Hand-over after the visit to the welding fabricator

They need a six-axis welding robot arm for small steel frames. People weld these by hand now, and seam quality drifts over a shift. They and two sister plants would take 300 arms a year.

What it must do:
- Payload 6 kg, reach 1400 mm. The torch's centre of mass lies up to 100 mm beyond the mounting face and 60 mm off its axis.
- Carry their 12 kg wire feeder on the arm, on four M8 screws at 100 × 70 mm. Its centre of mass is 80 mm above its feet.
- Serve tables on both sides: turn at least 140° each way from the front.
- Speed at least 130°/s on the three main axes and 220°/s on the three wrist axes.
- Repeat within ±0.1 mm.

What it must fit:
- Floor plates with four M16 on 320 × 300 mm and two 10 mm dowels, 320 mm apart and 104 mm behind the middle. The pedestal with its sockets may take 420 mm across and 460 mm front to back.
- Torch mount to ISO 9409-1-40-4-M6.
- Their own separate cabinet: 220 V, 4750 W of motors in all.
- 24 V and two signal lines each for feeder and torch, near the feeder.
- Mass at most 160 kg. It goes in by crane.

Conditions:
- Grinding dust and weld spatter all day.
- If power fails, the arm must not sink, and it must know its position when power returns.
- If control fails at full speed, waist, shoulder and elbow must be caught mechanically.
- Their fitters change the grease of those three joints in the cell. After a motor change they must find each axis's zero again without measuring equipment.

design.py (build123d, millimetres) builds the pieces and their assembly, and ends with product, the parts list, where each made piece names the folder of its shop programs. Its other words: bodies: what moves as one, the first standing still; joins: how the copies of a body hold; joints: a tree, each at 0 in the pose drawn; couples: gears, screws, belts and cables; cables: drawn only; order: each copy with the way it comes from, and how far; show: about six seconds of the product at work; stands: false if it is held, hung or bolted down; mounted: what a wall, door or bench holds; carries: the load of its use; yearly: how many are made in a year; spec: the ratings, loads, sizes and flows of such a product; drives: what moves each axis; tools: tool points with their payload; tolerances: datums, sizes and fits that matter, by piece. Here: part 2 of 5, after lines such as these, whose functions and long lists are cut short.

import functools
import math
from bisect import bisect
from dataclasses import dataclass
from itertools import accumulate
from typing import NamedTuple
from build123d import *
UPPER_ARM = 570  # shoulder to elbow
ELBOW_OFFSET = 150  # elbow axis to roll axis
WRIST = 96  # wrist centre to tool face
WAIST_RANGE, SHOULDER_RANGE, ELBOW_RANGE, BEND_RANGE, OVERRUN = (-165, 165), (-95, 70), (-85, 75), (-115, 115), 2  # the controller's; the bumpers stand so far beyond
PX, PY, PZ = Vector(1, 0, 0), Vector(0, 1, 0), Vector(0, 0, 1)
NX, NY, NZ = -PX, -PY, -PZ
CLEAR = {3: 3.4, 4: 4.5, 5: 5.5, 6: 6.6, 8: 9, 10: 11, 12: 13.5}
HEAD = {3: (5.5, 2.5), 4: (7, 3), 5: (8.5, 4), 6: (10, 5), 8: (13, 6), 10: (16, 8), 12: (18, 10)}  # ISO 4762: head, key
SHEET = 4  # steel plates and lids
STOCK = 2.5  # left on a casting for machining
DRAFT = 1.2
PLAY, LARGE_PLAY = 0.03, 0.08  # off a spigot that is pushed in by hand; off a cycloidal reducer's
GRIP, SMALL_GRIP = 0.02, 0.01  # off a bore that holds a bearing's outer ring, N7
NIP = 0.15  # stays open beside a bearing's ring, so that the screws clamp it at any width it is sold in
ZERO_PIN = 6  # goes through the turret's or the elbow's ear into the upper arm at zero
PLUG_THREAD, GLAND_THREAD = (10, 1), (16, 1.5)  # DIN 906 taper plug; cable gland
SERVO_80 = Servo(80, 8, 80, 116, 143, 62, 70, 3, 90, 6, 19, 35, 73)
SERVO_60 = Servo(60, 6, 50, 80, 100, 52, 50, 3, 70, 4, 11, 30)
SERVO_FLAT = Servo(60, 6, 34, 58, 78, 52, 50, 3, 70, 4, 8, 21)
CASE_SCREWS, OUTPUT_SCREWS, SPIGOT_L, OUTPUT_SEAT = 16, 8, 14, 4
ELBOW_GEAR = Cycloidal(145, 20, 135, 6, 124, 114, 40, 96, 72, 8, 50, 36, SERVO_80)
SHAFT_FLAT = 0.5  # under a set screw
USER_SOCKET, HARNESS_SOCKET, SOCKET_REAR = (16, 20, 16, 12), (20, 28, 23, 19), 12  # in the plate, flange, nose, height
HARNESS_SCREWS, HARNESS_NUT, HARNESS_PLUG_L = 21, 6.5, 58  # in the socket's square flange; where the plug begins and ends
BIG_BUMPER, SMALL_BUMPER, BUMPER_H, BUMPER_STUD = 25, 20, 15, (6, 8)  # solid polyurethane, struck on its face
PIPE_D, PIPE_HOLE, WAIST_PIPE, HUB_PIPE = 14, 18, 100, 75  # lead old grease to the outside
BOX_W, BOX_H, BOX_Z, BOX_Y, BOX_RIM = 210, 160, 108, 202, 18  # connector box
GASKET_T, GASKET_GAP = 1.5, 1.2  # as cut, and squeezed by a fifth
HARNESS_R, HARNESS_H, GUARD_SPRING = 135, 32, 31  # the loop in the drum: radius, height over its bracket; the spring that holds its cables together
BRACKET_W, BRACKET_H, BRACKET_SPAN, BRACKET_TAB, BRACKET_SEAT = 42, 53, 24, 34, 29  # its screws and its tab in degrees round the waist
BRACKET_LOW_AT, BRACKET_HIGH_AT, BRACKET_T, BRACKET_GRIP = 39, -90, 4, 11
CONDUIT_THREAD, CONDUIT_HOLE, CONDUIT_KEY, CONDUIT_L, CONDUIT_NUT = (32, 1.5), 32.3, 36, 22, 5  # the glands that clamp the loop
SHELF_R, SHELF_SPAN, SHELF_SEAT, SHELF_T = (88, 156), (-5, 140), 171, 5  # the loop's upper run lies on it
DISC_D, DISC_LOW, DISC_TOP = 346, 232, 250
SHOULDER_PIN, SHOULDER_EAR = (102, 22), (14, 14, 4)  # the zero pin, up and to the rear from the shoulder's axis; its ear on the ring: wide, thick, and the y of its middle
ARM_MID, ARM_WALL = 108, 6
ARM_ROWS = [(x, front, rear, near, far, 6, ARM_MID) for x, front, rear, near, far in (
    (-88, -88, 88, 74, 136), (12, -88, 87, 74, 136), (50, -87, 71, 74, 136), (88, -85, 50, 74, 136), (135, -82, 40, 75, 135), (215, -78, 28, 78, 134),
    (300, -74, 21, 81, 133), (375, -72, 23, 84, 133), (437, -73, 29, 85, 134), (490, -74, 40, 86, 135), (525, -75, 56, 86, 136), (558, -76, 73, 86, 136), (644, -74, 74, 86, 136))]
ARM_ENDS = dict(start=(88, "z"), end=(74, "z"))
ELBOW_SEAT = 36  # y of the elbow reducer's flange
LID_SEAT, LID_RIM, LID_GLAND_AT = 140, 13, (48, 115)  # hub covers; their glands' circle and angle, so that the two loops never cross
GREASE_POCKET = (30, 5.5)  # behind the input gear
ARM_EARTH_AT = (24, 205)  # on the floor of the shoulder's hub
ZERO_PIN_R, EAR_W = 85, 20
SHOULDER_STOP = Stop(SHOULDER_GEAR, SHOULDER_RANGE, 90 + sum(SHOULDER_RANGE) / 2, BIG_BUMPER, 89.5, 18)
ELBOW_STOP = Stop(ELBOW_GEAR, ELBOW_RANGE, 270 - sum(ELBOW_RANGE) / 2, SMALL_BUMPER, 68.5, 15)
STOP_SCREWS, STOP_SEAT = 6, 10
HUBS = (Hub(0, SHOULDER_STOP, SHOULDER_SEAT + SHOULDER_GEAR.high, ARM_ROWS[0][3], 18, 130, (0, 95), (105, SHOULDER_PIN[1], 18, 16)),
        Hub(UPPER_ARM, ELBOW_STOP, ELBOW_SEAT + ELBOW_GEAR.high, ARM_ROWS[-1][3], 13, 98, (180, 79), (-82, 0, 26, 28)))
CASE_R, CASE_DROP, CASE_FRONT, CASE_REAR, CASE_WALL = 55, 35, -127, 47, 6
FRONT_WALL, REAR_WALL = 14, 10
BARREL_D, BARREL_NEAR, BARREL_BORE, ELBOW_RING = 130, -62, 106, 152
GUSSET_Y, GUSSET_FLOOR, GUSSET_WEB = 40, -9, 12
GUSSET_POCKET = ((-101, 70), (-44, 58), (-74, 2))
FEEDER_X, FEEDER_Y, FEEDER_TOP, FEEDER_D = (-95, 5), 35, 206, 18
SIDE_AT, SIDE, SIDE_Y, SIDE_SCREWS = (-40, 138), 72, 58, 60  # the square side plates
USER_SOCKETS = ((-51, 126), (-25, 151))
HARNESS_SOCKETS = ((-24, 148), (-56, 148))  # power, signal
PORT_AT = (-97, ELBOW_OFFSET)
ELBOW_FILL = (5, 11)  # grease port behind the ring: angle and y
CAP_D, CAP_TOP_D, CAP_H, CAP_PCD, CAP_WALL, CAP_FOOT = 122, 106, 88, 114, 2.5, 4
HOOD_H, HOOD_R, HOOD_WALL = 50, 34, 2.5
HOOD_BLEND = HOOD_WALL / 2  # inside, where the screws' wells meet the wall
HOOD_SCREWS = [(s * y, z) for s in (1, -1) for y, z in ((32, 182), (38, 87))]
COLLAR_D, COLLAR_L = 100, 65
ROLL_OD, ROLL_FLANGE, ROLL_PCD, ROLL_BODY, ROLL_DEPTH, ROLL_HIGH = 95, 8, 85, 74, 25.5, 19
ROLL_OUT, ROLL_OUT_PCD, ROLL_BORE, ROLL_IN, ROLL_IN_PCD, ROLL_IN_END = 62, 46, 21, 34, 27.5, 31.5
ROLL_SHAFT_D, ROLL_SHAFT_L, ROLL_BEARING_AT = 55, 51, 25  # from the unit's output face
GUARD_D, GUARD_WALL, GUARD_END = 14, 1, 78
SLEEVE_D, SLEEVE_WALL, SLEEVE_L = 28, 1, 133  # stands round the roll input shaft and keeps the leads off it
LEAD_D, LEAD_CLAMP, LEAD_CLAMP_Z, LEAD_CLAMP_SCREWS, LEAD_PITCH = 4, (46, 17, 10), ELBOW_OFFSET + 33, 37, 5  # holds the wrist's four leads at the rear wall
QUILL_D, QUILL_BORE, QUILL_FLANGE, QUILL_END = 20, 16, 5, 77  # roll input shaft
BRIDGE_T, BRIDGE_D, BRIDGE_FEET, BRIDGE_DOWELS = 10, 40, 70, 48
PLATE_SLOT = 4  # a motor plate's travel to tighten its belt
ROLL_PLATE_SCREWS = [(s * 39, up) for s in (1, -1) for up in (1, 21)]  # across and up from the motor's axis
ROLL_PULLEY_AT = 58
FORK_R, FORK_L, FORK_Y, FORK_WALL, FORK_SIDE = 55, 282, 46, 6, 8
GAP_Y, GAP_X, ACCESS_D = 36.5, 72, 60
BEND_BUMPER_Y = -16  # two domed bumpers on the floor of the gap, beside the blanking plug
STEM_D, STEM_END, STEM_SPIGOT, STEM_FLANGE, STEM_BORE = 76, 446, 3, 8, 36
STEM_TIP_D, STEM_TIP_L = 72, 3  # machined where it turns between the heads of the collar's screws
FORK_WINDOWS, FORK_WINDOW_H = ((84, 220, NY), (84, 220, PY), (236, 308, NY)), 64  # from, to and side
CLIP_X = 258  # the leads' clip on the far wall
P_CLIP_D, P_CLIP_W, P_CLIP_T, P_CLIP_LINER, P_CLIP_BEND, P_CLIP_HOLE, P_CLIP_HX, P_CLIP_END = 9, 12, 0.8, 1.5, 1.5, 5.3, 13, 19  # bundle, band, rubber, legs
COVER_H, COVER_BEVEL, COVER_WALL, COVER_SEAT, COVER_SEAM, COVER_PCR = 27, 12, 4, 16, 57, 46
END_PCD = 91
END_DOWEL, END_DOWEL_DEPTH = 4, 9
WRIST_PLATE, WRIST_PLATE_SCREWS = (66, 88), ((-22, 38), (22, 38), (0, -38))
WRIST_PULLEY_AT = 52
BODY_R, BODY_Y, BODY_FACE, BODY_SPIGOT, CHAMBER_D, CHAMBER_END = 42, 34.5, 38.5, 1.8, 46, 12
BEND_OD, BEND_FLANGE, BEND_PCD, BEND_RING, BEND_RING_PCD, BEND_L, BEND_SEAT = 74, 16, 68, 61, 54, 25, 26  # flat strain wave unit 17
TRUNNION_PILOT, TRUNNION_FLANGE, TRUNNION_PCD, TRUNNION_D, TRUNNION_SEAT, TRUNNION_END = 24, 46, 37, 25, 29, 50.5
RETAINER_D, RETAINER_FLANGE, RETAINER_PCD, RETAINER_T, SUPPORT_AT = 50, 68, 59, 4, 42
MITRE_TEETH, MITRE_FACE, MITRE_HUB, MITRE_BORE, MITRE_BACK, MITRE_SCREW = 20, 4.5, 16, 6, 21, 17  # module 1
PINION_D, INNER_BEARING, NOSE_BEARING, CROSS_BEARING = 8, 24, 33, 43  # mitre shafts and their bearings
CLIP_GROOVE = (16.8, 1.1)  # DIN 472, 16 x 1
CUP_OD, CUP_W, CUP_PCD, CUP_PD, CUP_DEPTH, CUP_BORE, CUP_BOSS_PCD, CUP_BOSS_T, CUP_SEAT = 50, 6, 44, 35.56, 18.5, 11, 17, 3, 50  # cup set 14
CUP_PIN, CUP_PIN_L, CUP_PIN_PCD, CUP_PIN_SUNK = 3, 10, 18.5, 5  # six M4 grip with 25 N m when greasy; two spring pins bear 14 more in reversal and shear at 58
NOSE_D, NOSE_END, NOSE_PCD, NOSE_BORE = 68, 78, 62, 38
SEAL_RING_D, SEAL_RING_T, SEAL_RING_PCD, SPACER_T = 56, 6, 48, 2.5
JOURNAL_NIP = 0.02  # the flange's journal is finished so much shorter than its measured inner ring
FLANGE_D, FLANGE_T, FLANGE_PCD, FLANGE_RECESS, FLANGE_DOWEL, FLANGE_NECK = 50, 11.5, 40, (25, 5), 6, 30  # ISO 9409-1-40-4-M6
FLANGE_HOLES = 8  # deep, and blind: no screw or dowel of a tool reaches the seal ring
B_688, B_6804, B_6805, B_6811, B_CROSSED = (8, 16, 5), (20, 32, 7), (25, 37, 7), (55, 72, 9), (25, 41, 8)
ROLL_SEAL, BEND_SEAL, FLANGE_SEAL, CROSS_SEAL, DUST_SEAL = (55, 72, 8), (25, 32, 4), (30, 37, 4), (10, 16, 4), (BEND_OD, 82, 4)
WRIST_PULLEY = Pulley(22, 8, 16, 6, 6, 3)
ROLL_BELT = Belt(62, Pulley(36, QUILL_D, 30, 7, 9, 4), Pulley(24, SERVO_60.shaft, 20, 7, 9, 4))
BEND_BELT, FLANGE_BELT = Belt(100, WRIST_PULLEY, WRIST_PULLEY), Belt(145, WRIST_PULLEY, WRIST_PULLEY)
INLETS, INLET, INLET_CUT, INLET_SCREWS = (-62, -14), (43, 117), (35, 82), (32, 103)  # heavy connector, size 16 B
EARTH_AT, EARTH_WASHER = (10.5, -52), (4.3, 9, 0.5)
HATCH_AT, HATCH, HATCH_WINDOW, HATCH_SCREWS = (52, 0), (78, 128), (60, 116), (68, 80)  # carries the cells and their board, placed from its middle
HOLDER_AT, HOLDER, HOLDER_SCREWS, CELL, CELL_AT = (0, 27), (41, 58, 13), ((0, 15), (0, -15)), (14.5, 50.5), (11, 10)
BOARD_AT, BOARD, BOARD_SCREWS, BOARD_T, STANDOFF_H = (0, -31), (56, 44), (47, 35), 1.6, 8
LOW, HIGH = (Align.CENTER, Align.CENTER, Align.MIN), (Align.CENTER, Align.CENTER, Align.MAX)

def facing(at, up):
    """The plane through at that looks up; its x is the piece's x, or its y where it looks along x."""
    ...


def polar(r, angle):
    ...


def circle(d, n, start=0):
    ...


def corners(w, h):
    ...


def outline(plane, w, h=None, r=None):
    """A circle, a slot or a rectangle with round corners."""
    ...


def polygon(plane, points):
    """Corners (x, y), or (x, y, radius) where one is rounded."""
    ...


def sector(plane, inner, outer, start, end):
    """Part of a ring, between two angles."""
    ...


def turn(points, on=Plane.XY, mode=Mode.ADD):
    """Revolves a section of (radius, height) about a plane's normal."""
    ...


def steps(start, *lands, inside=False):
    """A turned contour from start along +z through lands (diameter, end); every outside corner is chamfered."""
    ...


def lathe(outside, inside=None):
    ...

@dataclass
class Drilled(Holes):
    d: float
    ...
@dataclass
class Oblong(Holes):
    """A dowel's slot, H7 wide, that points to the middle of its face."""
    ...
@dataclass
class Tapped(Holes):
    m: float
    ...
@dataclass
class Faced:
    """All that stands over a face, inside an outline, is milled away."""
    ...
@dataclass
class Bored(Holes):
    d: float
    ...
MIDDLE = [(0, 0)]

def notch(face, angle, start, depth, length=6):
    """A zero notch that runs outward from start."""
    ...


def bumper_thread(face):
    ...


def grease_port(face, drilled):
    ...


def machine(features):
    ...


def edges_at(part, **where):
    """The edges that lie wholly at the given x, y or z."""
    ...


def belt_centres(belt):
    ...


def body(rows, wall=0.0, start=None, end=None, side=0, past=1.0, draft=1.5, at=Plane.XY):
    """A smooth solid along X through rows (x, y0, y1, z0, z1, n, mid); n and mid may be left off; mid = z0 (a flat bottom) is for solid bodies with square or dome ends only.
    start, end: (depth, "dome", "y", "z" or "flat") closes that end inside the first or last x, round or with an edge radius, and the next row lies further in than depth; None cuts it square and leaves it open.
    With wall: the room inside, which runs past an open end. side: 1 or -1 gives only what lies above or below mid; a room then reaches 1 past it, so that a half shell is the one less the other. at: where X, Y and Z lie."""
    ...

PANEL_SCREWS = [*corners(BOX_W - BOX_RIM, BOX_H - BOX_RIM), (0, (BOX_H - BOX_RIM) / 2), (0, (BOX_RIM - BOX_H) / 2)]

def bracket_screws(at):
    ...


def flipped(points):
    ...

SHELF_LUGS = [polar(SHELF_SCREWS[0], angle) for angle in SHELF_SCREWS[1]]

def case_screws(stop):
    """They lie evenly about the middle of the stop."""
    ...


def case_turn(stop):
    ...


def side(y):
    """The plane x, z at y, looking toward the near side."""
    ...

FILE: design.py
# ---------------------------------------------------------------- upper arm

def stop_size(stop):
    """Inner and outer radius, and the height of the bumpers' axes: they lie over the heads of the case screws."""
    return stop.r - stop.bumper / 2, stop.r + stop.bumper / 2, stop.gear.m + 1 + stop.bumper / 2


def hub_cuts(hub):
    gear = hub.stop.gear
    near, far, floor = facing((hub.x, 0, hub.seat - OUTPUT_SEAT), NZ), facing((hub.x, 0, LID_SEAT), PZ), facing((hub.x, 0, hub.seat + hub.floor), PZ)
    return dict(
        face=Faced(near, 2 * stop_size(hub.stop)[0], hole=GREASE_POCKET[0] - 6),
        seat=Bored(near, MIDDLE, gear.output, OUTPUT_SEAT, GREASE_POCKET[0]),
        lid_face=Faced(far, hub.mouth + 2 * LID_RIM + 6, hole=hub.mouth - 4),
        lid_screws=Tapped(far, circle(hub.mouth + LID_RIM, 6, 30), 4, 8),
        floor=Faced(floor, hub.mouth - 3, hole=PIPE_D + 2),
        screws=Drilled(floor, circle(gear.output_pcd, OUTPUT_SCREWS), CLEAR[gear.output_m], hub.floor),
        plug=Tapped(floor.offset(STOCK), MIDDLE, PLUG_THREAD[0], hub.floor + STOCK - GREASE_POCKET[1], True, PLUG_THREAD[1]),
    )


ZERO_FACE = facing((*SHOULDER_PIN, HUBS[0].seat - OUTPUT_SEAT), NZ)
ARM_CUTS = dict(
    **{f"{end}_{name}": cut for end, hub in zip(("shoulder", "elbow"), HUBS) for name, cut in hub_cuts(hub).items()},
    zero_pad=Faced(ZERO_FACE.shift_origin(ZERO_FACE.origin + PX * 5), 22, 28, 7),
    shoulder_zero_hole=Drilled(ZERO_FACE, MIDDLE, ZERO_PIN, 12, blind=True, ream=True),
    zero_hole=Drilled(facing((UPPER_ARM - ZERO_PIN_R, 0, HUBS[1].seat - OUTPUT_SEAT - STOCK), NZ), MIDDLE, ZERO_PIN, 12, blind=True, ream=True),
    earth=Tapped(facing((0, 0, HUBS[0].seat + HUBS[0].floor), PZ), [polar(*ARM_EARTH_AT)], 4, 9),
)


@functools.cache
def arm_outside():
    with BuildPart() as arm:
        add(body(ARM_ROWS, **ARM_ENDS))
        for hub in HUBS:
            gear, (inner, outer, _), (angle, reach) = hub.stop.gear, stop_size(hub.stop), hub.lug
            near, r, lid = hub.seat - OUTPUT_SEAT - STOCK, gear.output / 2 + 7, hub.mouth / 2 + LID_RIM
            turn([(0, near), (r, near), (r + 1, ARM_MID - 8), (0, ARM_MID - 8)], facing((hub.x, 0, 0), PZ))
            turn([(0, ARM_MID + 8), (lid + 0.7, ARM_MID + 8), (lid, LID_SEAT + STOCK), (0, LID_SEAT + STOCK)], facing((hub.x, 0, 0), PZ))
            root, tip = facing((hub.x, 0, hub.side + 4), NZ), hub.seat - gear.high + gear.flange + gear.m + 3
            flanks = angle - hub.stop.lug, angle + hub.stop.lug
            extrude(sector(root, r - 4, outer + 1, *flanks), root.origin.Z - near - 4, taper=DRAFT)  # the stop lug and its root
            extrude(sector(root, inner + 1, reach, *flanks), root.origin.Z - tip, taper=DRAFT)
            extrude(outline(facing((hub.x + hub.pad[0], hub.pad[1], hub.side + 5), NZ), *hub.pad[2:], 4), hub.side + 5 - near, taper=2)  # pad of the zero
            extrude(outline(facing((hub.x, 0, hub.seat + GREASE_POCKET[1]), NZ), GREASE_POCKET[0]), 15, taper=-5, mode=Mode.SUBTRACT)
    return arm.part


@functools.cache
def arm_room():
    with BuildPart() as room:
        add(body(ARM_ROWS, ARM_WALL, **ARM_ENDS))
        for hub in HUBS:
            axis, floor, r = facing((hub.x, 0, 0), PZ), hub.seat + hub.floor + STOCK, hub.mouth / 2
            turn([(0, hub.side), (r + 16, hub.side), (r + 3, hub.side + 13), (0, hub.side + 13)], axis, Mode.SUBTRACT)
            turn([(0, LID_SEAT - 14), (r + LID_RIM - 1, LID_SEAT - 14), (r + LID_RIM + 12, LID_SEAT), (0, LID_SEAT)], axis, Mode.SUBTRACT)
            turn([(0, floor), (r - 0.5, floor), (r, LID_SEAT + STOCK), (0, LID_SEAT + STOCK)], axis)
    return room.part


def make_upper_arm():
    with BuildPart() as arm:
        add(arm_outside())
        add(arm_room(), mode=Mode.SUBTRACT)
        machine(ARM_CUTS)
    return arm.part


# ---------------------------------------------------------------- elbow housing

ROLL_MOTOR_Z = ELBOW_OFFSET - belt_centres(ROLL_BELT)
CASE_MID = ELBOW_OFFSET - CASE_DROP / 2
FRONT_FACE, REAR_FACE = facing((CASE_FRONT, 0, ELBOW_OFFSET), NX), facing((CASE_REAR, 0, 0), PX)
ELBOW_FACE, BARREL_FACE = facing((0, ELBOW_SEAT, 0), PY), facing((0, BARREL_NEAR, 0), NY)
ELBOW_MOTOR_FACE = facing((0, ELBOW_SEAT - ELBOW_GEAR.motor, 0), NY)
ELBOW_WEB = ELBOW_SEAT - SPIGOT_L - 1.5  # floor of the grease chamber
NEAR_SIDE, FAR_SIDE = (facing((SIDE_AT[0], up.Y * SIDE_Y, SIDE_AT[1]), up) for up in (NY, PY))
PORT_FACE = facing((PORT_AT[0], -CASE_R, PORT_AT[1]), NY)
ELBOW_CUTS = dict(
    reducer_seat=Faced(ELBOW_FACE, ELBOW_RING + 2, hole=ELBOW_GEAR.spigot - 12, above=CASE_R - ELBOW_SEAT - 8),
    reducer_spigot=Bored(ELBOW_FACE, MIDDLE, ELBOW_GEAR.spigot, SPIGOT_L + 1, ELBOW_GEAR.spigot - 10),
    case_screws=Tapped(ELBOW_FACE, case_screws(ELBOW_STOP), 6, 17),
    zero_hole=Drilled(facing((0, ELBOW_SEAT - 6, -ZERO_PIN_R), PY), MIDDLE, ZERO_PIN, ELBOW_SEAT - 6, ream=True),
    far_pad=Faced(FAR_SIDE, SIDE + 6, SIDE + 6, 10),
    far_plate_screws=Tapped(FAR_SIDE, corners(SIDE_SCREWS, SIDE_SCREWS), 4, 8),
    barrel_face=Faced(BARREL_FACE, BARREL_D + 4, hole=BARREL_BORE - 10),
    barrel=Bored(BARREL_FACE, MIDDLE, BARREL_BORE, ELBOW_MOTOR_FACE.origin.Y - BARREL_NEAR, BARREL_BORE - 8, fit=False),
    motor_seat=Faced(ELBOW_MOTOR_FACE, BARREL_BORE - 1, hole=SERVO_80.pilot - 10),
    motor_pilot=Bored(ELBOW_MOTOR_FACE, MIDDLE, SERVO_80.pilot, ELBOW_WEB - ELBOW_MOTOR_FACE.origin.Y + 0.5, SERVO_80.pilot - 8),
    motor_screws=Tapped(ELBOW_MOTOR_FACE, circle(SERVO_80.pcd, 4, 45), 6, 14),
    fill=grease_port(Plane(PY * ELBOW_FILL[1], PY, PX.rotate(Axis.Y, ELBOW_FILL[0])).offset(ELBOW_RING / 2), (ELBOW_RING - SERVO_80.pilot) / 2 + 2),
    cap_screws=Tapped(BARREL_FACE, circle(CAP_PCD, 4, 45), 3, 8),
    near_pad=Faced(NEAR_SIDE, SIDE + 6, SIDE + 6, 10),
    near_plate_screws=Tapped(NEAR_SIDE, corners(SIDE_SCREWS, SIDE_SCREWS), 4, 8),
    port=Tapped(PORT_FACE, MIDDLE, PLUG_THREAD[0], CASE_WALL + 1, True, PLUG_THREAD[1]),
    front=Faced(facing((CASE_FRONT, 0, CASE_MID), NX), 2 * CASE_R + 2, 2 * CASE_R + CASE_DROP + 2, 1, clear=True),
    roll_seat=Bored(FRONT_FACE, MIDDLE, ROLL_BODY, FRONT_WALL + 1, ROLL_BODY - 8),
    collar_screws=Tapped(FRONT_FACE, circle(ROLL_PCD, 12, 15), 4, FRONT_WALL, True),
    rear=Faced(facing((CASE_REAR, 0, CASE_MID), PX), 2 * CASE_R + 6, 2 * CASE_R + CASE_DROP + 6),
    motor_plate_screws=Tapped(REAR_FACE, [(y, ROLL_MOTOR_Z + up) for y, up in ROLL_PLATE_SCREWS], 4, REAR_WALL, True),
    bridge_screws=Tapped(REAR_FACE, [(s * BRIDGE_FEET / 2, ELBOW_OFFSET) for s in (1, -1)], 5, REAR_WALL, True),
    bridge_dowels=Drilled(REAR_FACE, [(s * BRIDGE_DOWELS / 2, ELBOW_OFFSET) for s in (1, -1)], END_DOWEL, REAR_WALL, ream=True),
    sleeve_seat=Bored(facing((CASE_REAR, 0, ELBOW_OFFSET), PX), MIDDLE, SLEEVE_D + 0.1, REAR_WALL + 1, SLEEVE_D - 2 * STOCK, fit=False),
    clamp_screws=Tapped(REAR_FACE, [(s * LEAD_CLAMP_SCREWS / 2, LEAD_CLAMP_Z) for s in (1, -1)], 3, REAR_WALL, True),
    hood_screws=Tapped(REAR_FACE, HOOD_SCREWS, 4, REAR_WALL, True),
    feeder_pads=Faced(facing((sum(FEEDER_X) / 2, 0, FEEDER_TOP), PZ), FEEDER_X[1] - FEEDER_X[0] + FEEDER_D + 4, 2 * FEEDER_Y + FEEDER_D + 4, 1, above=STOCK + 1.5, clear=True),
    feeder_screws=Tapped(facing((0, 0, FEEDER_TOP), PZ), [(x, s * FEEDER_Y) for x in FEEDER_X for s in (1, -1)], 8, 12),
)


def case_section(x, less=0):
    return outline(facing((x, 0, CASE_MID), PX), 2 * (CASE_R - less), 2 * (CASE_R - less) + CASE_DROP)


@functools.cache
def elbow_outside():
    r, ring, axis = BARREL_D / 2, ELBOW_RING / 2, facing((0, 0, 0), PY)
    with BuildPart() as outside:
        extrude(case_section(CASE_FRONT - STOCK), CASE_REAR - CASE_FRONT + 2 * STOCK)
        chamfer(edges_at(outside, x=CASE_FRONT - STOCK), STOCK + 2)
        turn([(0, BARREL_NEAR - STOCK), (r - 3, BARREL_NEAR - STOCK), (r, BARREL_NEAR + 3, 5), (r + 1, -22, 12), (ring - 0.2, -8, 8), (ring, 0), (ring - 0.8, ELBOW_SEAT + STOCK), (0, ELBOW_SEAT + STOCK)], axis)
        extrude(outline(facing((0, 0, 8 - ZERO_PIN_R), PY), EAR_W, EAR_W + 16), ELBOW_SEAT - 6, taper=DRAFT)  # ear for the zero pin
        with BuildPart(mode=Mode.PRIVATE) as gusset:  # from the ring up to the front of the housing
            web = polygon(side(0), [(CASE_FRONT + 4, CASE_MID), (CASE_FRONT + 4, 72, 30), polar(ring - 1.5, 203), (0, 0), (0, CASE_MID)])
            extrude(web, GUSSET_Y, NY, taper=DRAFT)
            extrude(web, ELBOW_SEAT - 6, PY, taper=DRAFT)
            fillet([e for y in (-GUSSET_Y, ELBOW_SEAT - 6) for e in edges_at(gusset, y=y) if e.center().X < -75 and e.center().Z < CASE_MID - 2], 6)
        add(gusset.part)
        with BuildPart(mode=Mode.PRIVATE) as throat:  # the cables pass in it to the elbow motor
            extrude(outline(facing((-3, -CASE_R / 2 + 0.5, 20), PZ), 2 * CASE_REAR - 6, CASE_R, 20), CASE_MID - 20)
        add(throat.part)
        with BuildPart(mode=Mode.PRIVATE) as pocket:
            extrude(polygon(side(GUSSET_FLOOR), [(*p, 5) for p in GUSSET_POCKET]), CASE_R + GUSSET_FLOOR, taper=-3)
            extrude(polygon(facing((0, GUSSET_FLOOR + GUSSET_WEB, 0), PY), [(x, -z, 5) for x, z in GUSSET_POCKET]), ELBOW_SEAT, taper=-3)
            turn([(0, ELBOW_SEAT + 5), (ring - 0.5, ELBOW_SEAT + 5), (ring + 0.3, 0), (r + 3, 0), (r + 1.5, BARREL_NEAR), (0, BARREL_NEAR)], axis, Mode.SUBTRACT)
            extrude(case_section(CASE_FRONT, -0.2), CASE_REAR - CASE_FRONT, mode=Mode.SUBTRACT)
        add(pocket.part, mode=Mode.SUBTRACT)
        for face in (NEAR_SIDE, FAR_SIDE):
            extrude(outline(face.offset(-20), SIDE + 3, SIDE + 3, 9), 20 + STOCK, taper=2)
        for x in FEEDER_X:
            with BuildPart(mode=Mode.PRIVATE) as bar:  # pads of a wire feeder
                extrude(outline(facing((x, 0, FEEDER_TOP + STOCK - 20), NY), FEEDER_D + 2, 41, 0.5), FEEDER_Y + FEEDER_D / 2, both=True, taper=DRAFT)
                extrude(outline(facing((x, 0, ELBOW_OFFSET), PZ), FEEDER_D + 3, 2 * FEEDER_Y + FEEDER_D - 0.2), FEEDER_TOP, mode=Mode.INTERSECT)
            add(bar.part)
    return outside.part


@functools.cache
def elbow_room():
    axis, motor = facing((0, 0, 0), PY), ELBOW_MOTOR_FACE.origin.Y
    bore, pilot, spigot = (d / 2 - STOCK for d in (BARREL_BORE, SERVO_80.pilot, ELBOW_GEAR.spigot))
    with BuildPart() as room:
        extrude(case_section(CASE_FRONT + FRONT_WALL, CASE_WALL), CASE_REAR - REAR_WALL - CASE_FRONT - FRONT_WALL)
        fillet(edges_at(room, x=CASE_FRONT + FRONT_WALL) + edges_at(room, x=CASE_REAR - REAR_WALL), 2)
        for face in (NEAR_SIDE, FAR_SIDE):
            extrude(outline(face.offset(-13), SIDE, SIDE, 8), 13, mode=Mode.SUBTRACT)
            extrude(outline(face.offset(-15), SIDE_SCREWS - 4, SIDE_SCREWS - 10, 10), 15 + STOCK)  # service window
        with Locations(*[(x, s * FEEDER_Y, FEEDER_TOP - 21) for x in FEEDER_X for s in (1, -1)]):
            Cylinder(FEEDER_D / 2 - 2, 21, align=LOW, mode=Mode.SUBTRACT)
        extrude(outline(FRONT_FACE.offset(STOCK), ROLL_BODY - 2 * STOCK), -FRONT_WALL - STOCK - 1)
        for z, w, h, r in ((ROLL_MOTOR_Z, SERVO_60.frame + 3, SERVO_60.frame + PLATE_SLOT + 3, 10), (ELBOW_OFFSET - 12, 14, 20, 2), (ELBOW_OFFSET, *[SLEEVE_D - 2 * STOCK] * 2, None), (LEAD_CLAMP_Z, 26, 14, 6)):  # for the motor, the shaft and the cables
            extrude(outline(facing((CASE_REAR + STOCK, 0, z), PX), w, h, r), -REAR_WALL - STOCK - 3)
        turn([(0, BARREL_NEAR - STOCK), (bore, BARREL_NEAR - STOCK), (bore, motor - STOCK), (pilot, motor - STOCK), (pilot, ELBOW_WEB), (spigot, ELBOW_WEB, 2), (spigot, ELBOW_SEAT + STOCK), (0, ELBOW_SEAT + STOCK)], axis)
        extrude(outline(facing((12, -37, 40), PZ), 32, 22, 8), CASE_MID - 50)  # cable way
    return room.part


def make_elbow_housing():
    with BuildPart() as housing:
        add(elbow_outside())
        add(elbow_room(), mode=Mode.SUBTRACT)
        machine(ELBOW_CUTS)
    return housing.part


# ---------------------------------------------------------------- forearm and its covers

BEND_MOTOR_X, FLANGE_MOTOR_X = belt_centres(BEND_BELT), belt_centres(FLANGE_BELT)
FORK_NEAR, FORK_FAR, STEM_FACE = facing((0, -FORK_Y, 0), NY), facing((0, FORK_Y, 0), PY), facing((STEM_END, 0, 0), PX)
REAR_SCREWS = [(FORK_L + x, z) for x, z in (polar(COVER_PCR, 25), polar(COVER_PCR, -25))]
NEAR_SCREWS = [(x, s * COVER_PCR) for x in (COVER_SEAM + 7, 166, FORK_L - 18) for s in (1, -1)] + REAR_SCREWS
FAR_SCREWS = [(x, s * COVER_PCR) for x in (COVER_SEAM + 7, FORK_L - 18) for s in (1, -1)] + REAR_SCREWS + [polar(COVER_PCR, 155), polar(COVER_PCR, 205)]
END_DOWELS = circle(END_PCD, 2, 67.5)
GAP_FACE = facing((GAP_X, 0, 0), NX)


def bend_bumper_at(limit):
    """Where on the floor of the gap a dome touches the nose, once the wrist has overrun that limit."""
    dome, angle = SMALL_BUMPER / 2, math.radians(abs(limit) + OVERRUN - 90)
    beside = math.sqrt((NOSE_D / 2 + dome) ** 2 - BEND_BUMPER_Y ** 2)
    return BEND_BUMPER_Y, math.copysign(((GAP_X - BUMPER_H + dome) * math.cos(angle) - beside) / math.sin(angle), limit)


FOREARM_CUTS = dict(
    near_face=Faced(facing((FORK_L / 2, -FORK_Y, 0), NY), FORK_L + 2 * FORK_R + 2, 2 * FORK_R + 2, 1, clear=True),
    reducer_opening=Bored(FORK_NEAR, MIDDLE, BEND_OD + 3, FORK_Y - GAP_Y + 0.5, BEND_OD - 3, fit=False),
    seal_seat=Bored(FORK_NEAR, MIDDLE, DUST_SEAL[1], FORK_Y - BEND_SEAT - BEND_FLANGE + DUST_SEAL[2], BEND_OD + 3),
    end_plate_screws=Tapped(FORK_NEAR, circle(END_PCD, 8), 4, FORK_Y - GAP_Y, True),
    end_plate_dowels=Drilled(FORK_NEAR, END_DOWELS, END_DOWEL, FORK_Y - GAP_Y, ream=True),
    near_cover_screws=Tapped(FORK_NEAR, NEAR_SCREWS, 4, FORK_Y - GAP_Y, True),
    bend_plate_screws=Tapped(FORK_NEAR, [(BEND_MOTOR_X + x, z) for x, z in WRIST_PLATE_SCREWS], 4, FORK_SIDE, True),
    far_face=Faced(facing((FORK_L / 2, FORK_Y, 0), PY), FORK_L + 2 * FORK_R + 2, 2 * FORK_R + 2, 1, clear=True),
    retainer_seat=Bored(FORK_FAR, MIDDLE, RETAINER_D, FORK_Y - GAP_Y + 0.5, RETAINER_D - 8),
    retainer_screws=Tapped(FORK_FAR, circle(RETAINER_PCD, 4, 45), 4, FORK_Y - GAP_Y, True),
    far_cover_screws=Tapped(FORK_FAR, FAR_SCREWS, 4, FORK_Y - GAP_Y, True),
    flange_plate_screws=Tapped(FORK_FAR, [(FLANGE_MOTOR_X + x, z) for x, z in WRIST_PLATE_SCREWS], 4, FORK_SIDE, True),
    clip_screw=Tapped(FORK_FAR, [(CLIP_X, -P_CLIP_HX)], 5, FORK_SIDE, True),
    bend_notch=notch(FORK_FAR, 180, FORK_R - 2, FORK_Y - GAP_Y + 0.5),
    roll_notch=notch(facing((0, STEM_D / 2, 0), PY), 0, STEM_END - 9, 2.5, 12),
    stem_face=Faced(STEM_FACE, STEM_D + 4, hole=STEM_BORE - 10),
    stem_tip=Faced(STEM_FACE.offset(-STEM_TIP_L), STEM_TIP_D + 40, hole=STEM_TIP_D, above=STEM_TIP_L + STOCK + 0.5),
    stem_seat=Bored(STEM_FACE, MIDDLE, ROLL_SHAFT_D, STEM_SPIGOT, STEM_BORE - 8),
    stem_bore=Bored(STEM_FACE.offset(-STEM_SPIGOT), MIDDLE, STEM_BORE, STEM_FLANGE + STOCK, STEM_BORE - 8, fit=False),
    stem_screws=Drilled(STEM_FACE.offset(-STEM_SPIGOT), circle(ROLL_OUT_PCD, 8), CLEAR[4], STEM_FLANGE + 2),
    bumpers=Tapped(GAP_FACE, [bend_bumper_at(limit) for limit in BEND_RANGE], BUMPER_STUD[0], FORK_WALL, True),
)
STEM_SEAT = facing((STEM_END - STEM_SPIGOT - STEM_FLANGE, 0, 0), NX)  # the screws' heads, inside
STEM_SEAT_D, STEM_SEAT_STOCK = 58, 2


@functools.cache
def forearm_outside():
    grown = FORK_Y * math.tan(math.radians(DRAFT))
    with BuildPart() as outside:
        extrude(outline(facing((FORK_L / 2, 0, 0), NY), FORK_L + 2 * (FORK_R + grown), 2 * (FORK_R + grown)), FORK_Y + STOCK, both=True, taper=DRAFT)
        r, root = STEM_D / 2, FORK_L + FORK_R
        turn([(0, FORK_L), (r + 6, FORK_L), (r + 6, root - 22), (r, root + 2, 60), (r, STEM_END - 1), (r - STOCK - 1, STEM_END + STOCK), (0, STEM_END + STOCK)], facing((0, 0, 0), PX))
    return outside.part


@functools.cache
def forearm_room():
    r, seat, front = FORK_R - FORK_WALL, STEM_SEAT.origin.X, GAP_X + FORK_WALL
    with BuildPart() as room:
        extrude(polygon(side(0), [(front, -r, 4), (FORK_L + r, -r, r - 0.5), (FORK_L + r, r, r - 0.5), (front, r, 4)]), FORK_Y - FORK_SIDE, both=True)
        fillet(edges_at(room, y=FORK_Y - FORK_SIDE) + edges_at(room, y=FORK_SIDE - FORK_Y), 2)
        for start, end, way in FORK_WINDOWS:
            extrude(outline(facing(((start + end) / 2, 0, 0), way), end - start, FORK_WINDOW_H, 6), FORK_Y + STOCK)
        inner, bore = STEM_D / 2 - FORK_WALL, STEM_BORE / 2 - STOCK
        turn([(0, FORK_L), (inner, FORK_L), (inner, seat + 1), (STEM_SEAT_D / 2, seat + 1), (STEM_SEAT_D / 2 - 1, seat - STEM_SEAT_STOCK), (bore, seat - STEM_SEAT_STOCK), (bore, STEM_END + STOCK), (0, STEM_END + STOCK)], facing((0, 0, 0), PX))
        extrude(outline(facing((GAP_X, 0, 0), PX), ACCESS_D), FORK_WALL + 1)  # for the driver of the stem's screws
        extrude(polygon(Plane.XY, [(-FORK_R - 5, -GAP_Y), (GAP_X, -GAP_Y, 3), (GAP_X, GAP_Y, 3), (-FORK_R - 5, GAP_Y)]), FORK_R + 5, both=True)  # the fork's gap
        extrude(outline(side(0), BEND_OD + 3 - 2 * STOCK), FORK_Y + STOCK)
        extrude(outline(side(0), RETAINER_D - 2 * STOCK), -FORK_Y - STOCK)
    return room.part


def make_forearm():
    with BuildPart() as forearm:
        add(forearm_outside())
        add(forearm_room(), mode=Mode.SUBTRACT)
        machine(FOREARM_CUTS)
        extrude(outline(STEM_SEAT, STEM_SEAT_D + 2), STEM_SEAT_STOCK + 1, mode=Mode.SUBTRACT)
    return forearm.part


def cover_cuts(screws):
    return dict(
        rim=Faced(facing((FORK_L / 2, 0, 0), NZ), FORK_L + 2 * FORK_R + 2, 2 * FORK_R + 2, 1, clear=True),
        screws=Drilled(facing((0, 0, COVER_SEAT), PZ), screws, CLEAR[4], COVER_SEAT, spot=8, above=COVER_H - COVER_SEAT),
    )


NEAR_COVER_CUTS, FAR_COVER_CUTS = cover_cuts(NEAR_SCREWS), cover_cuts(FAR_SCREWS)


def lug(x, y, centre, z, d, high):
    """A screw's boss that runs into the wall behind it, seen from centre."""
    out = (Vector(x, y) - Vector(centre)).normalized()
    return extrude(outline(Plane(Vector(x, y, z) + out * d / 2, out, PZ), 2 * d, d), high, taper=-DRAFT, mode=Mode.PRIVATE)


def cover_body(less, low):
    r = FORK_R - less
    with BuildPart(mode=Mode.PRIVATE) as solid:
        extrude(outline(facing((FORK_L / 2, 0, low), PZ), FORK_L + 2 * r, 2 * r), COVER_H - less - low, taper=DRAFT)
        chamfer(edges_at(solid, z=COVER_H - less), COVER_BEVEL - 0.6 * less)
        fillet([e for group in solid.edges().group_by(Axis.Z) for e in group if abs((e @ 0).Z - (e @ 1).Z) < 0.01 and e.center().Z > 1], 5 - less / 2)
    return solid.part

def cover_casting(screws, seam=None):
    with BuildPart() as cover:
        add(cover_body(0, -STOCK))
        with BuildPart(mode=Mode.PRIVATE) as room:
            add(cover_body(COVER_WALL, -STOCK))
            add([lug(x, y, (min(max(x, 0), FORK_L), 0), -STOCK, 10, COVER_H + STOCK) for x, y in screws], mode=Mode.SUBTRACT)
        add(room.part, mode=Mode.SUBTRACT)
        if seam:
            split(bisect_by=Plane((seam, 0, 0), z_dir=(1, 0, -math.tan(math.radians(DRAFT)))))
    return cover.part


def make_near_cover():
    with BuildPart() as cover:
        add(cover_casting(NEAR_SCREWS, COVER_SEAM + 0.3))
        machine(NEAR_COVER_CUTS)
    return cover.part


def make_far_cover():
    with BuildPart() as cover:
        add(cover_casting(FAR_SCREWS))
        machine(FAR_COVER_CUTS)
    return cover.part


# ---------------------------------------------------------------- black caps

def make_elbow_cap():
    r, top = CAP_D / 2, CAP_TOP_D / 2
    with BuildPart() as cap:
        turn([(0, 0), (r, 0), (top, CAP_H, 10), (0, CAP_H)])
        with BuildPart(mode=Mode.PRIVATE) as room:
            turn([(0, 0), (r - CAP_WALL, 0), (top - CAP_WALL, CAP_H - CAP_WALL, 8), (0, CAP_H - CAP_WALL)])
            with PolarLocations(CAP_PCD / 2 + 3, 4, 45):
                Cone(6.2 + CAP_WALL, 7.8 + CAP_WALL, CAP_H, align=LOW, mode=Mode.SUBTRACT)
        add(room.part, mode=Mode.SUBTRACT)
        with Locations((0, 0, CAP_FOOT)), PolarLocations(CAP_PCD / 2 + 3, 4, 45):
            Cone(6.3, 7.9, CAP_H, align=LOW, mode=Mode.SUBTRACT)
        with PolarLocations(CAP_PCD / 2, 4, 45):
            Cylinder(CLEAR[3] / 2, CAP_FOOT, align=LOW, mode=Mode.SUBTRACT)
    return cap.part


def make_rear_cap():
    screws = [(y, z - CASE_MID) for y, z in HOOD_SCREWS]
    with BuildPart() as cap:
        extrude(outline(Plane.XY, 2 * CASE_R, 2 * CASE_R + CASE_DROP), HOOD_H, taper=3)
        fillet(edges_at(cap, z=HOOD_H), HOOD_R)
        with BuildPart(mode=Mode.PRIVATE) as room:
            extrude(outline(Plane.XY, 2 * (CASE_R - HOOD_WALL), 2 * (CASE_R - HOOD_WALL) + CASE_DROP), HOOD_H - HOOD_WALL, taper=3)
            fillet(edges_at(room, z=HOOD_H - HOOD_WALL), HOOD_R - HOOD_WALL)
            add([lug(x, y, (0, math.copysign(CASE_DROP / 2, y)), 0, 12.4, HOOD_H) for x, y in screws], mode=Mode.SUBTRACT)
            fillet(room.edges(Select.NEW).filter_by(lambda e: e.center().Z > 1), HOOD_BLEND)
        add(room.part, mode=Mode.SUBTRACT)
        with Locations(*[(x, y, CAP_FOOT) for x, y in screws]):
            Cone(4, 4.7, HOOD_H, align=LOW, mode=Mode.SUBTRACT)
            Hole(CLEAR[4] / 2)
    return cap.part


# ---------------------------------------------------------------- plates, cut by laser

TOP = Plane.XY.offset(SHEET)


def moved(points, by):
    return [(x + by[0], y + by[1]) for x, y in points]


def plate(sketch, taps, t=SHEET):
    with BuildPart() as piece:
        extrude(sketch, t)
        machine(taps)
    return piece.part


def clearances(points, m):
    with Locations(*points):
        Circle(CLEAR[m] / 2, mode=Mode.SUBTRACT)


PANEL_TAPS = dict(
    inlets=Tapped(TOP, [p for x in INLETS for p in moved(corners(*INLET_SCREWS), (x, 0))], 4, SHEET, True),
    hatch=Tapped(TOP, moved(corners(*HATCH_SCREWS), HATCH_AT), 4, SHEET, True),
    earth=Tapped(TOP, [EARTH_AT], 4, SHEET, True),
)
HATCH_TAPS = dict(holder=Tapped(TOP, moved(HOLDER_SCREWS, HOLDER_AT), 3, SHEET, True), board=Tapped(TOP, moved(corners(*BOARD_SCREWS), BOARD_AT), 3, SHEET, True))


def connector_plate_sketch():
    with BuildSketch() as sketch:
        RectangleRounded(BOX_W - 2, BOX_H - 2, 11)
        clearances(PANEL_SCREWS, 5)
        with Locations(*[(x, 0) for x in INLETS]):
            RectangleRounded(*INLET_CUT, 2, mode=Mode.SUBTRACT)
        with Locations(HATCH_AT):
            RectangleRounded(*HATCH_WINDOW, 3, mode=Mode.SUBTRACT)
    return sketch.sketch


def make_connector_plate():
    return plate(connector_plate_sketch(), PANEL_TAPS)


def gasket_sketch():
    with BuildSketch() as sketch:
        RectangleRounded(BOX_W - 2, BOX_H - 2, 11)
        RectangleRounded(BOX_W - 2 * BOX_RIM + 2, BOX_H - 2 * BOX_RIM + 2, 11, mode=Mode.SUBTRACT)
        clearances(PANEL_SCREWS, 5)
    return sketch.sketch


def make_plate_gasket():
    return plate(gasket_sketch(), {}, GASKET_T)


def hatch_sketch(window=False):
    with BuildSketch() as sketch:
        RectangleRounded(*HATCH, 6)
        clearances(corners(*HATCH_SCREWS), 4)
        if window:
            RectangleRounded(*HATCH_WINDOW, 3, mode=Mode.SUBTRACT)
    return sketch.sketch


def make_battery_hatch():
    return plate(hatch_sketch(), HATCH_TAPS)


def make_hatch_gasket():
    return plate(hatch_sketch(window=True), {}, GASKET_T)


LID_GLANDS = circle(LID_GLAND_AT[0], 2, LID_GLAND_AT[1])
LID_TAPS = dict(glands=Tapped(TOP, LID_GLANDS, GLAND_THREAD[0], SHEET, True, GLAND_THREAD[1]))


def lid_sketch(hub):
    with BuildSketch() as sketch:
        Circle(hub.mouth / 2 + LID_RIM)
        Circle(PIPE_HOLE / 2, mode=Mode.SUBTRACT)
        clearances(circle(hub.mouth + LID_RIM, 6, 30), 4)
    return sketch.sketch


def make_shoulder_lid():
    return plate(lid_sketch(HUBS[0]), LID_TAPS)


def make_elbow_lid():
    return plate(lid_sketch(HUBS[1]), LID_TAPS)


USER_TAPS = dict(sockets=Tapped(TOP, moved(USER_SOCKETS, (-SIDE_AT[0], -SIDE_AT[1])), USER_SOCKET[0], SHEET, True, 1))
HARNESS_HOLES = flipped(moved(HARNESS_SOCKETS, (-SIDE_AT[0], -SIDE_AT[1])))
HARNESS_TAPS = dict(sockets=Tapped(TOP, [p for at in HARNESS_HOLES for p in moved(corners(HARNESS_SCREWS, HARNESS_SCREWS), at)], 3, SHEET, True))


def side_plate_sketch(sockets=()):
    with BuildSketch() as sketch:
        RectangleRounded(SIDE, SIDE, 7)
        clearances(corners(SIDE_SCREWS, SIDE_SCREWS), 4)
        for at in sockets:
            with Locations(at):
                Circle(HARNESS_SOCKET[0] / 2 + 0.15, mode=Mode.SUBTRACT)
    return sketch.sketch


def make_user_plate():
    return plate(side_plate_sketch(), USER_TAPS)


def make_harness_plate():
    return plate(side_plate_sketch(HARNESS_HOLES), HARNESS_TAPS)


MOTOR_TAPS = dict(motor=Tapped(TOP, circle(SERVO_60.pcd, 4, 45), SERVO_60.m, SHEET, True))


def wrist_motor_plate_sketch():
    with BuildSketch() as sketch:
        RectangleRounded(*WRIST_PLATE, 4)
        Circle(SERVO_FLAT.pilot / 2 + 0.15, mode=Mode.SUBTRACT)
        with Locations(*WRIST_PLATE_SCREWS):
            SlotCenterToCenter(PLATE_SLOT, CLEAR[4], mode=Mode.SUBTRACT)
    return sketch.sketch


def make_wrist_motor_plate():
    return plate(wrist_motor_plate_sketch(), MOTOR_TAPS)


def roll_motor_plate_sketch():
    half, wing = SERVO_60.frame / 2, ROLL_PLATE_SCREWS[0][0] + 7
    right = [(half, -half, 5), (half, -7, 2), (wing, -7, 3), (wing, half + 1, 3)]
    with BuildSketch() as sketch:
        add(polygon(Plane.XY, right + [(-x, y, r) for x, y, r in right[::-1]]))
        Circle(SERVO_60.pilot / 2 + 0.15, mode=Mode.SUBTRACT)
        with Locations((0, half)):
            Rectangle(BRIDGE_D - 8, half, mode=Mode.SUBTRACT)  # room for the bridge
        with Locations(*ROLL_PLATE_SCREWS):
            SlotCenterToCenter(PLATE_SLOT, CLEAR[4], 90, mode=Mode.SUBTRACT)
    return sketch.sketch


def make_roll_motor_plate():
    return plate(roll_motor_plate_sketch(), MOTOR_TAPS)


CUP_SCREWS, CUP_PINS = circle(CUP_BOSS_PCD, 6), circle(CUP_PIN_PCD, 2, 90)
SPACER_HOLES = dict(screws=Drilled(Plane.XY.offset(SPACER_T), CUP_SCREWS, CLEAR[4], SPACER_T), pins=Drilled(Plane.XY.offset(SPACER_T), CUP_PINS, CUP_PIN + 0.1, SPACER_T))


def spacer_sketch():
    with BuildSketch() as sketch:
        Circle(FLANGE_NECK / 2)
        Circle(CUP_BORE / 2 + 0.1, mode=Mode.SUBTRACT)
    return sketch.sketch


def make_flexspline_spacer():
    return plate(spacer_sketch(), SPACER_HOLES, SPACER_T)


def shelf_sketch():
    with BuildSketch() as sketch:
        add(sector(Plane.XY, *SHELF_R, *SHELF_SPAN))
        fillet(sketch.vertices(), 8)
        clearances(SHELF_LUGS, 5)
    return sketch.sketch


def make_harness_shelf():
    return plate(shelf_sketch(), {}, SHELF_T)


BRACKET_BEND = BRACKET_T  # inner radius
BRACKET_TAPS = dict(screws=Tapped(Plane.XY.offset(BRACKET_T), bracket_screws(BRACKET_TAB), 5, BRACKET_T, True))


def bracket_foot():
    """Curved round the waist axis, up to the bend."""
    start = BRACKET_T + BRACKET_BEND
    with BuildSketch() as sketch:
        Circle(HARNESS_R + BRACKET_W / 2 + 0.5)
        Circle(HARNESS_R - BRACKET_W / 2 + 0.5, mode=Mode.SUBTRACT)
        Polygon((0, start + 4), (DISC_D, start + 4), polar(DISC_D, BRACKET_TAB + BRACKET_SPAN + 4), align=None, mode=Mode.INTERSECT)
        with Locations((HARNESS_R, start + 3)):
            Rectangle(BRACKET_W, 6)
    return sketch.sketch


def make_harness_bracket():
    t, start = BRACKET_T, BRACKET_T + BRACKET_BEND
    with BuildPart() as bracket:
        extrude(bracket_foot(), t)
        extrude(polygon(Plane.YZ.offset(HARNESS_R), [(start + 1, 0), (start + 1, t), (t, t, BRACKET_BEND), (t, BRACKET_H), (0, BRACKET_H), (0, 0, start)]), BRACKET_W / 2, both=True)
        extrude(outline(facing((HARNESS_R, 0, HARNESS_H), PY), CONDUIT_HOLE), t, mode=Mode.SUBTRACT)
        machine(BRACKET_TAPS)
    return bracket.part


def make_battery_board():
    with BuildSketch() as sketch:
        RectangleRounded(*BOARD, 2)
        with Locations(*corners(*BOARD_SCREWS)):
            Circle(1.6, mode=Mode.SUBTRACT)
    return plate(sketch.sketch, {}, BOARD_T)


# ---------------------------------------------------------------- turned pieces

class Turned(NamedTuple):
    outside: list
    inside: list
    cuts: dict = {}


def turned(start, outside, inside=(), **cuts):
    return Turned(steps(start, *outside), steps(start, *inside, inside=True) if inside else None, cuts)


def make_turned(piece):
    with BuildPart() as part:
        lathe(piece.outside, piece.inside)
        machine(piece.cuts)
    return part.part


def level(z, up=PZ):
    return facing((0, 0, z), up)


def flat(d, z, length=5):
    """For a set screw, on the +x side of a shaft."""
    return Faced(facing((d / 2 - SHAFT_FLAT, 0, z), PX), d + 4, length, 1, above=2 * SHAFT_FLAT, clear=True)


ROLL_BEARING = ROLL_HIGH + ROLL_BEARING_AT
COLLAR = turned(0.5, [(COLLAR_D, COLLAR_L)], [(ROLL_OD, ROLL_FLANGE), (ROLL_BODY + 2, ROLL_HIGH - 2), (B_6811[1] - 4, ROLL_BEARING), (B_6811[1] - GRIP, COLLAR_L)],
                screws=Drilled(level(COLLAR_L), circle(ROLL_PCD, 12, 15), CLEAR[4], COLLAR_L - ROLL_FLANGE), zero_notch=notch(level(COLLAR_L), 0, STEM_D / 2 + 1, 2.5, 12))
ROLL_SHAFT = turned(-2, [(ROLL_OUT + 4, 6), (ROLL_SHAFT_D + 5, ROLL_BEARING_AT), (ROLL_SHAFT_D, ROLL_SHAFT_L)], [(ROLL_OUT, 0), (GUARD_D + 0.1, ROLL_SHAFT_L)],
                    screws=Drilled(level(ROLL_SHAFT_L), circle(ROLL_OUT_PCD, 8), CLEAR[4], ROLL_SHAFT_L))
QUILL_START = CASE_FRONT + ROLL_IN_END
QUILL_BEARING = CASE_REAR + BRIDGE_T - B_6804[2] - QUILL_START
QUILL = turned(-2, [(ROLL_IN + 5, QUILL_FLANGE), (QUILL_D + 1.5, QUILL_BEARING), (QUILL_D, QUILL_END - QUILL_START)], [(ROLL_IN, 0), (QUILL_BORE, QUILL_END - QUILL_START)],
               screws=Drilled(level(0, NZ), circle(ROLL_IN_PCD, 6), CLEAR[3], QUILL_FLANGE), flat=flat(QUILL_D, ROLL_PULLEY_AT + ROLL_BELT.driven.hub_l / 2 - QUILL_START))
CROSS_CLIP = CROSS_BEARING + B_688[2]
TRUNNION = turned(INNER_BEARING - 1.5, [(TRUNNION_PILOT - PLAY, TRUNNION_SEAT), (TRUNNION_FLANGE - 1, TRUNNION_SEAT + 4), (TRUNNION_D + 4, GAP_Y), (TRUNNION_D, TRUNNION_END)],
                  [(B_688[1] - 3, INNER_BEARING), (B_688[1] - SMALL_GRIP, TRUNNION_END)], screws=Drilled(level(TRUNNION_SEAT + 4), circle(TRUNNION_PCD, 4, 45), CLEAR[3], 4))
RETAINER = turned(GAP_Y + 0.5, [(RETAINER_D - PLAY, FORK_Y), (RETAINER_FLANGE, FORK_Y + RETAINER_T)], [(BEND_SEAL[1], SUPPORT_AT), (B_6805[1] - GRIP, FORK_Y + RETAINER_T)],
                  screws=Drilled(level(FORK_Y + RETAINER_T), circle(RETAINER_PCD, 4, 45), CLEAR[4], RETAINER_T))
MITRE_TIP = MITRE_BACK - 11
CROSS_SHAFT = turned(MITRE_TIP, [(MITRE_BORE - 0.02, MITRE_BACK), (PINION_D, INNER_BEARING + B_688[2]), (PINION_D + 2, CROSS_BEARING), (PINION_D, CROSS_CLIP + 2), (PINION_D - 0.02, FORK_Y + SERVO_FLAT.shaft_l)],
                     gear_flat=flat(MITRE_BORE, MITRE_SCREW, 4), pulley_flat=flat(PINION_D, WRIST_PULLEY_AT + WRIST_PULLEY.hub_l / 2, 4))
WAVE_HUB = CUP_SEAT - CUP_W - 4
MITRE_SHAFT = turned(MITRE_TIP, [(MITRE_BORE - 0.02, MITRE_BACK), (PINION_D, INNER_BEARING + B_688[2]), (PINION_D + 2, NOSE_BEARING), (PINION_D, WAVE_HUB), (MITRE_BORE - 0.02, CUP_SEAT)],
                     gear_flat=flat(MITRE_BORE, MITRE_SCREW, 4), wave_flat=flat(MITRE_BORE, WAVE_HUB + 2.5, 4))
NOSE_SCREWS = [polar(NOSE_PCD / 2, a) for a in (0, 45, 135, 180, 225, 315)]
CUP_END = CUP_SEAT + CUP_DEPTH
CROSSED_AT = CUP_END + SPACER_T
CROSSED_END = CROSSED_AT + B_CROSSED[2]  # past the nose: it centres the seal ring, which clamps it
NOSE = turned(BODY_FACE, [(NOSE_D, NOSE_END)], [(CUP_OD, CUP_SEAT), (NOSE_BORE, CROSSED_AT), (B_CROSSED[1] - GRIP, NOSE_END)],
              screws=Drilled(level(NOSE_END), NOSE_SCREWS, CLEAR[3], NOSE_END - BODY_FACE), ring_screws=Tapped(level(NOSE_END), circle(SEAL_RING_PCD, 6), 3, 8),
              spline_screws=Tapped(level(CUP_SEAT, NZ), circle(CUP_PCD, 6), 3, 8), zero_notch=notch(facing((0, NOSE_D / 2, 0), PY), -90, FORK_R - 2, 2, 12))
SEAL_RING_TOP = NOSE_END + SEAL_RING_T
SEAL_RING = turned(NOSE_END + NIP, [(SEAL_RING_D, SEAL_RING_TOP)], [(B_CROSSED[1] + PLAY, CROSSED_END), (FLANGE_SEAL[1] - 1.4, SEAL_RING_TOP - FLANGE_SEAL[2]), (FLANGE_SEAL[1], SEAL_RING_TOP)],
                   screws=Drilled(level(SEAL_RING_TOP), circle(SEAL_RING_PCD, 6), CLEAR[3], SEAL_RING_T, cone=6.8), zero_notch=notch(level(SEAL_RING_TOP), 90, FLANGE_D / 2 - 1.2, 1.5))
JOURNAL_END = level(CROSSED_AT + JOURNAL_NIP, NZ)  # the spacer clamps the inner ring and comes down flat on this face
TOOL_FLANGE = turned(CUP_END - CUP_BOSS_T + 0.5, [(CUP_BORE - PLAY, CROSSED_AT + JOURNAL_NIP), (B_CROSSED[0] + SMALL_GRIP, CROSSED_END), (FLANGE_NECK, WRIST - FLANGE_T), (FLANGE_D - PLAY, WRIST)],
                     recess=Bored(level(WRIST), MIDDLE, *FLANGE_RECESS), tool_screws=Tapped(level(WRIST), circle(FLANGE_PCD, 4, 45), 6, FLANGE_HOLES, drilled=FLANGE_HOLES + 1.6),
                     dowel=Drilled(level(WRIST), [(FLANGE_PCD / 2, 0)], FLANGE_DOWEL, FLANGE_HOLES, blind=True, ream=True), zero_notch=notch(level(WRIST), 90, FLANGE_D / 2 - 1.2, FLANGE_T + 0.3),
                     cup_screws=Tapped(JOURNAL_END, CUP_SCREWS, 4, 8), cup_pins=Drilled(JOURNAL_END, CUP_PINS, CUP_PIN, CUP_PIN_SUNK, blind=True, ream=True))
SLEEVE = Turned([(SLEEVE_D / 2, 0), (SLEEVE_D / 2, SLEEVE_L)], steps(0, (SLEEVE_D - 2 * SLEEVE_WALL, SLEEVE_L), inside=True))
GUARD_L = GUARD_END - CASE_FRONT + ROLL_HIGH + ROLL_SHAFT_L
GUARD = Turned([(GUARD_D / 2, 0), (GUARD_D / 2, GUARD_L)], steps(0, (GUARD_D - 2 * GUARD_WALL, GUARD_L), inside=True))


def make_collar():
    return make_turned(COLLAR)


def make_roll_shaft():
    return make_turned(ROLL_SHAFT)


def make_roll_input_shaft():
    return make_turned(QUILL)


def make_trunnion():
    with BuildPart() as trunnion:
        add(make_turned(TRUNNION))
        with Locations((0, 0, CROSS_CLIP)):
            Cylinder(CLIP_GROOVE[0] / 2, CLIP_GROOVE[1], align=LOW, mode=Mode.SUBTRACT)
    return trunnion.part


def make_bearing_retainer():
    return make_turned(RETAINER)


def make_cross_shaft():
    return make_turned(CROSS_SHAFT)


def make_mitre_shaft():
    return make_turned(MITRE_SHAFT)


def make_wrist_nose():
    return make_turned(NOSE)


def make_seal_ring():
    return make_turned(SEAL_RING)


def make_tool_flange():
    return make_turned(TOOL_FLANGE)


def tube(bore, outside, width):
    with BuildPart() as ring:
        Cylinder(outside / 2, width, align=LOW)
        Hole(bore / 2)
    return ring.part


def make_guard_tube():
    return make_turned(GUARD)


def make_shaft_sleeve():
    return make_turned(SLEEVE)


# ---------------------------------------------------------------- milled pieces

def stop_height(stop):
    return stop_size(stop)[2] + stop.bumper / 2


def stop_ends(stop):
    """The seats of its two bumpers, each square to the lug that meets it."""
    reach = 180 - (stop.limits[1] - stop.limits[0]) / 2 - OVERRUN - stop.lug
    return [Plane(Rot(0, 0, s * reach) * facing((stop.r, -s * BUMPER_H, stop_size(stop)[2]), PY * s).location) for s in (1, -1)]


def stop_cuts(stop):
    m, screws = stop.gear.m, circle(stop.gear.pcd, CASE_SCREWS, case_turn(stop) - stop.middle)[:STOP_SCREWS]
    return dict(screws=Drilled(level(STOP_SEAT), screws, CLEAR[m], STOP_SEAT, spot=HEAD[m][0] + 1, above=stop_height(stop) - STOP_SEAT),
                **{f"{name}_bumper": bumper_thread(end) for name, end in zip(("left", "right"), stop_ends(stop))})


def stop_sketch(stop):
    inner, outer, _ = stop_size(stop)
    with BuildSketch() as sketch:
        add(sector(Plane.XY, inner, outer, -90, 90))
        for end in stop_ends(stop):
            split(bisect_by=end, keep=Keep.BOTTOM)
    return sketch.sketch


def make_shoulder_stop():
    return plate(stop_sketch(SHOULDER_STOP), stop_cuts(SHOULDER_STOP), stop_height(SHOULDER_STOP))


def make_elbow_stop():
    return plate(stop_sketch(ELBOW_STOP), stop_cuts(ELBOW_STOP), stop_height(ELBOW_STOP))


BRIDGE_CUTS = dict(
    opening=Bored(level(BRIDGE_T), MIDDLE, SLEEVE_D - 1, BRIDGE_T + 0.5, fit=False),
    seat=Bored(level(BRIDGE_T), MIDDLE, B_6804[1] - GRIP, B_6804[2], SLEEVE_D - 1),
    dowel_hole=Drilled(level(BRIDGE_T), [(BRIDGE_DOWELS / 2, 0)], END_DOWEL, BRIDGE_T, ream=True),
    dowel_slot=Oblong(level(BRIDGE_T), [(-BRIDGE_DOWELS / 2, 0)], END_DOWEL, BRIDGE_T),
    screws=Drilled(level(BRIDGE_T), [(s * BRIDGE_FEET / 2, 0) for s in (1, -1)], CLEAR[5], BRIDGE_T),
)


def bridge_sketch():
    foot = 7
    lean = math.asin((BRIDGE_D / 2 - foot) / (BRIDGE_FEET / 2))
    x, y = BRIDGE_D / 2 / math.sin(lean), BRIDGE_D / 2 / math.cos(lean)
    return polygon(Plane.XY, [(x, 0, foot), (0, y, BRIDGE_D / 2), (-x, 0, foot), (0, -y, BRIDGE_D / 2)])


def make_bearing_bridge():
    return plate(bridge_sketch(), BRIDGE_CUTS, BRIDGE_T)


END_RECESS = BEND_SEAT + BEND_L - FORK_Y
END_POCKET, BELT_GROOVE, BELT_GROOVE_AT, END_SCREW_SEAT, END_BEVEL = 22.5, (5, 22), 10.15, 23.5, 9  # for the pulley and the two runs of its belt
END_CUTS = dict(
    recess=Bored(level(0, NZ), MIDDLE, BEND_RING, END_RECESS),
    pulley_pocket=Bored(level(END_RECESS, NZ), MIDDLE, 27, END_POCKET - END_RECESS, fit=False),
    dowel_hole=Drilled(level(0, NZ), flipped(END_DOWELS[:1]), END_DOWEL, END_DOWEL_DEPTH, blind=True, ream=True),
    dowel_slot=Oblong(level(0, NZ), flipped(END_DOWELS[1:]), END_DOWEL, END_DOWEL_DEPTH, blind=True),
    fork_screws=Drilled(level(COVER_SEAT), circle(END_PCD, 8), CLEAR[4], COVER_SEAT, spot=7.6, above=COVER_H - COVER_SEAT),
    reducer_screws=Drilled(level(END_SCREW_SEAT), circle(BEND_RING_PCD, 16, 11.25), CLEAR[3], END_SCREW_SEAT - END_RECESS, spot=6, above=COVER_H - END_SCREW_SEAT),
)


def end_plate_sketch():
    with BuildSketch() as sketch:
        Circle(FORK_R - 0.1)
        Rectangle(COVER_SEAM, 2 * FORK_R - 0.2, align=(Align.MIN, Align.CENTER))
    return sketch.sketch


def make_wrist_end_plate():
    with BuildPart() as end:
        extrude(end_plate_sketch(), COVER_H)
        chamfer(edges_at(end, z=COVER_H).filter_by(lambda e: e.center().X < COVER_SEAM - 1), END_BEVEL)
        machine(END_CUTS)
        for s in (1, -1):
            extrude(outline(facing((COVER_SEAM, s * BELT_GROOVE_AT, 0), PZ), 2 * COVER_SEAM + BELT_GROOVE[0], BELT_GROOVE[0]), BELT_GROOVE[1], mode=Mode.SUBTRACT)
    return end.part


BODY_NEAR, BODY_FAR = facing((0, -BODY_Y, 0), NY), facing((0, BODY_Y, 0), PY)
NOSE_CLIP = NOSE_BEARING + B_688[2]
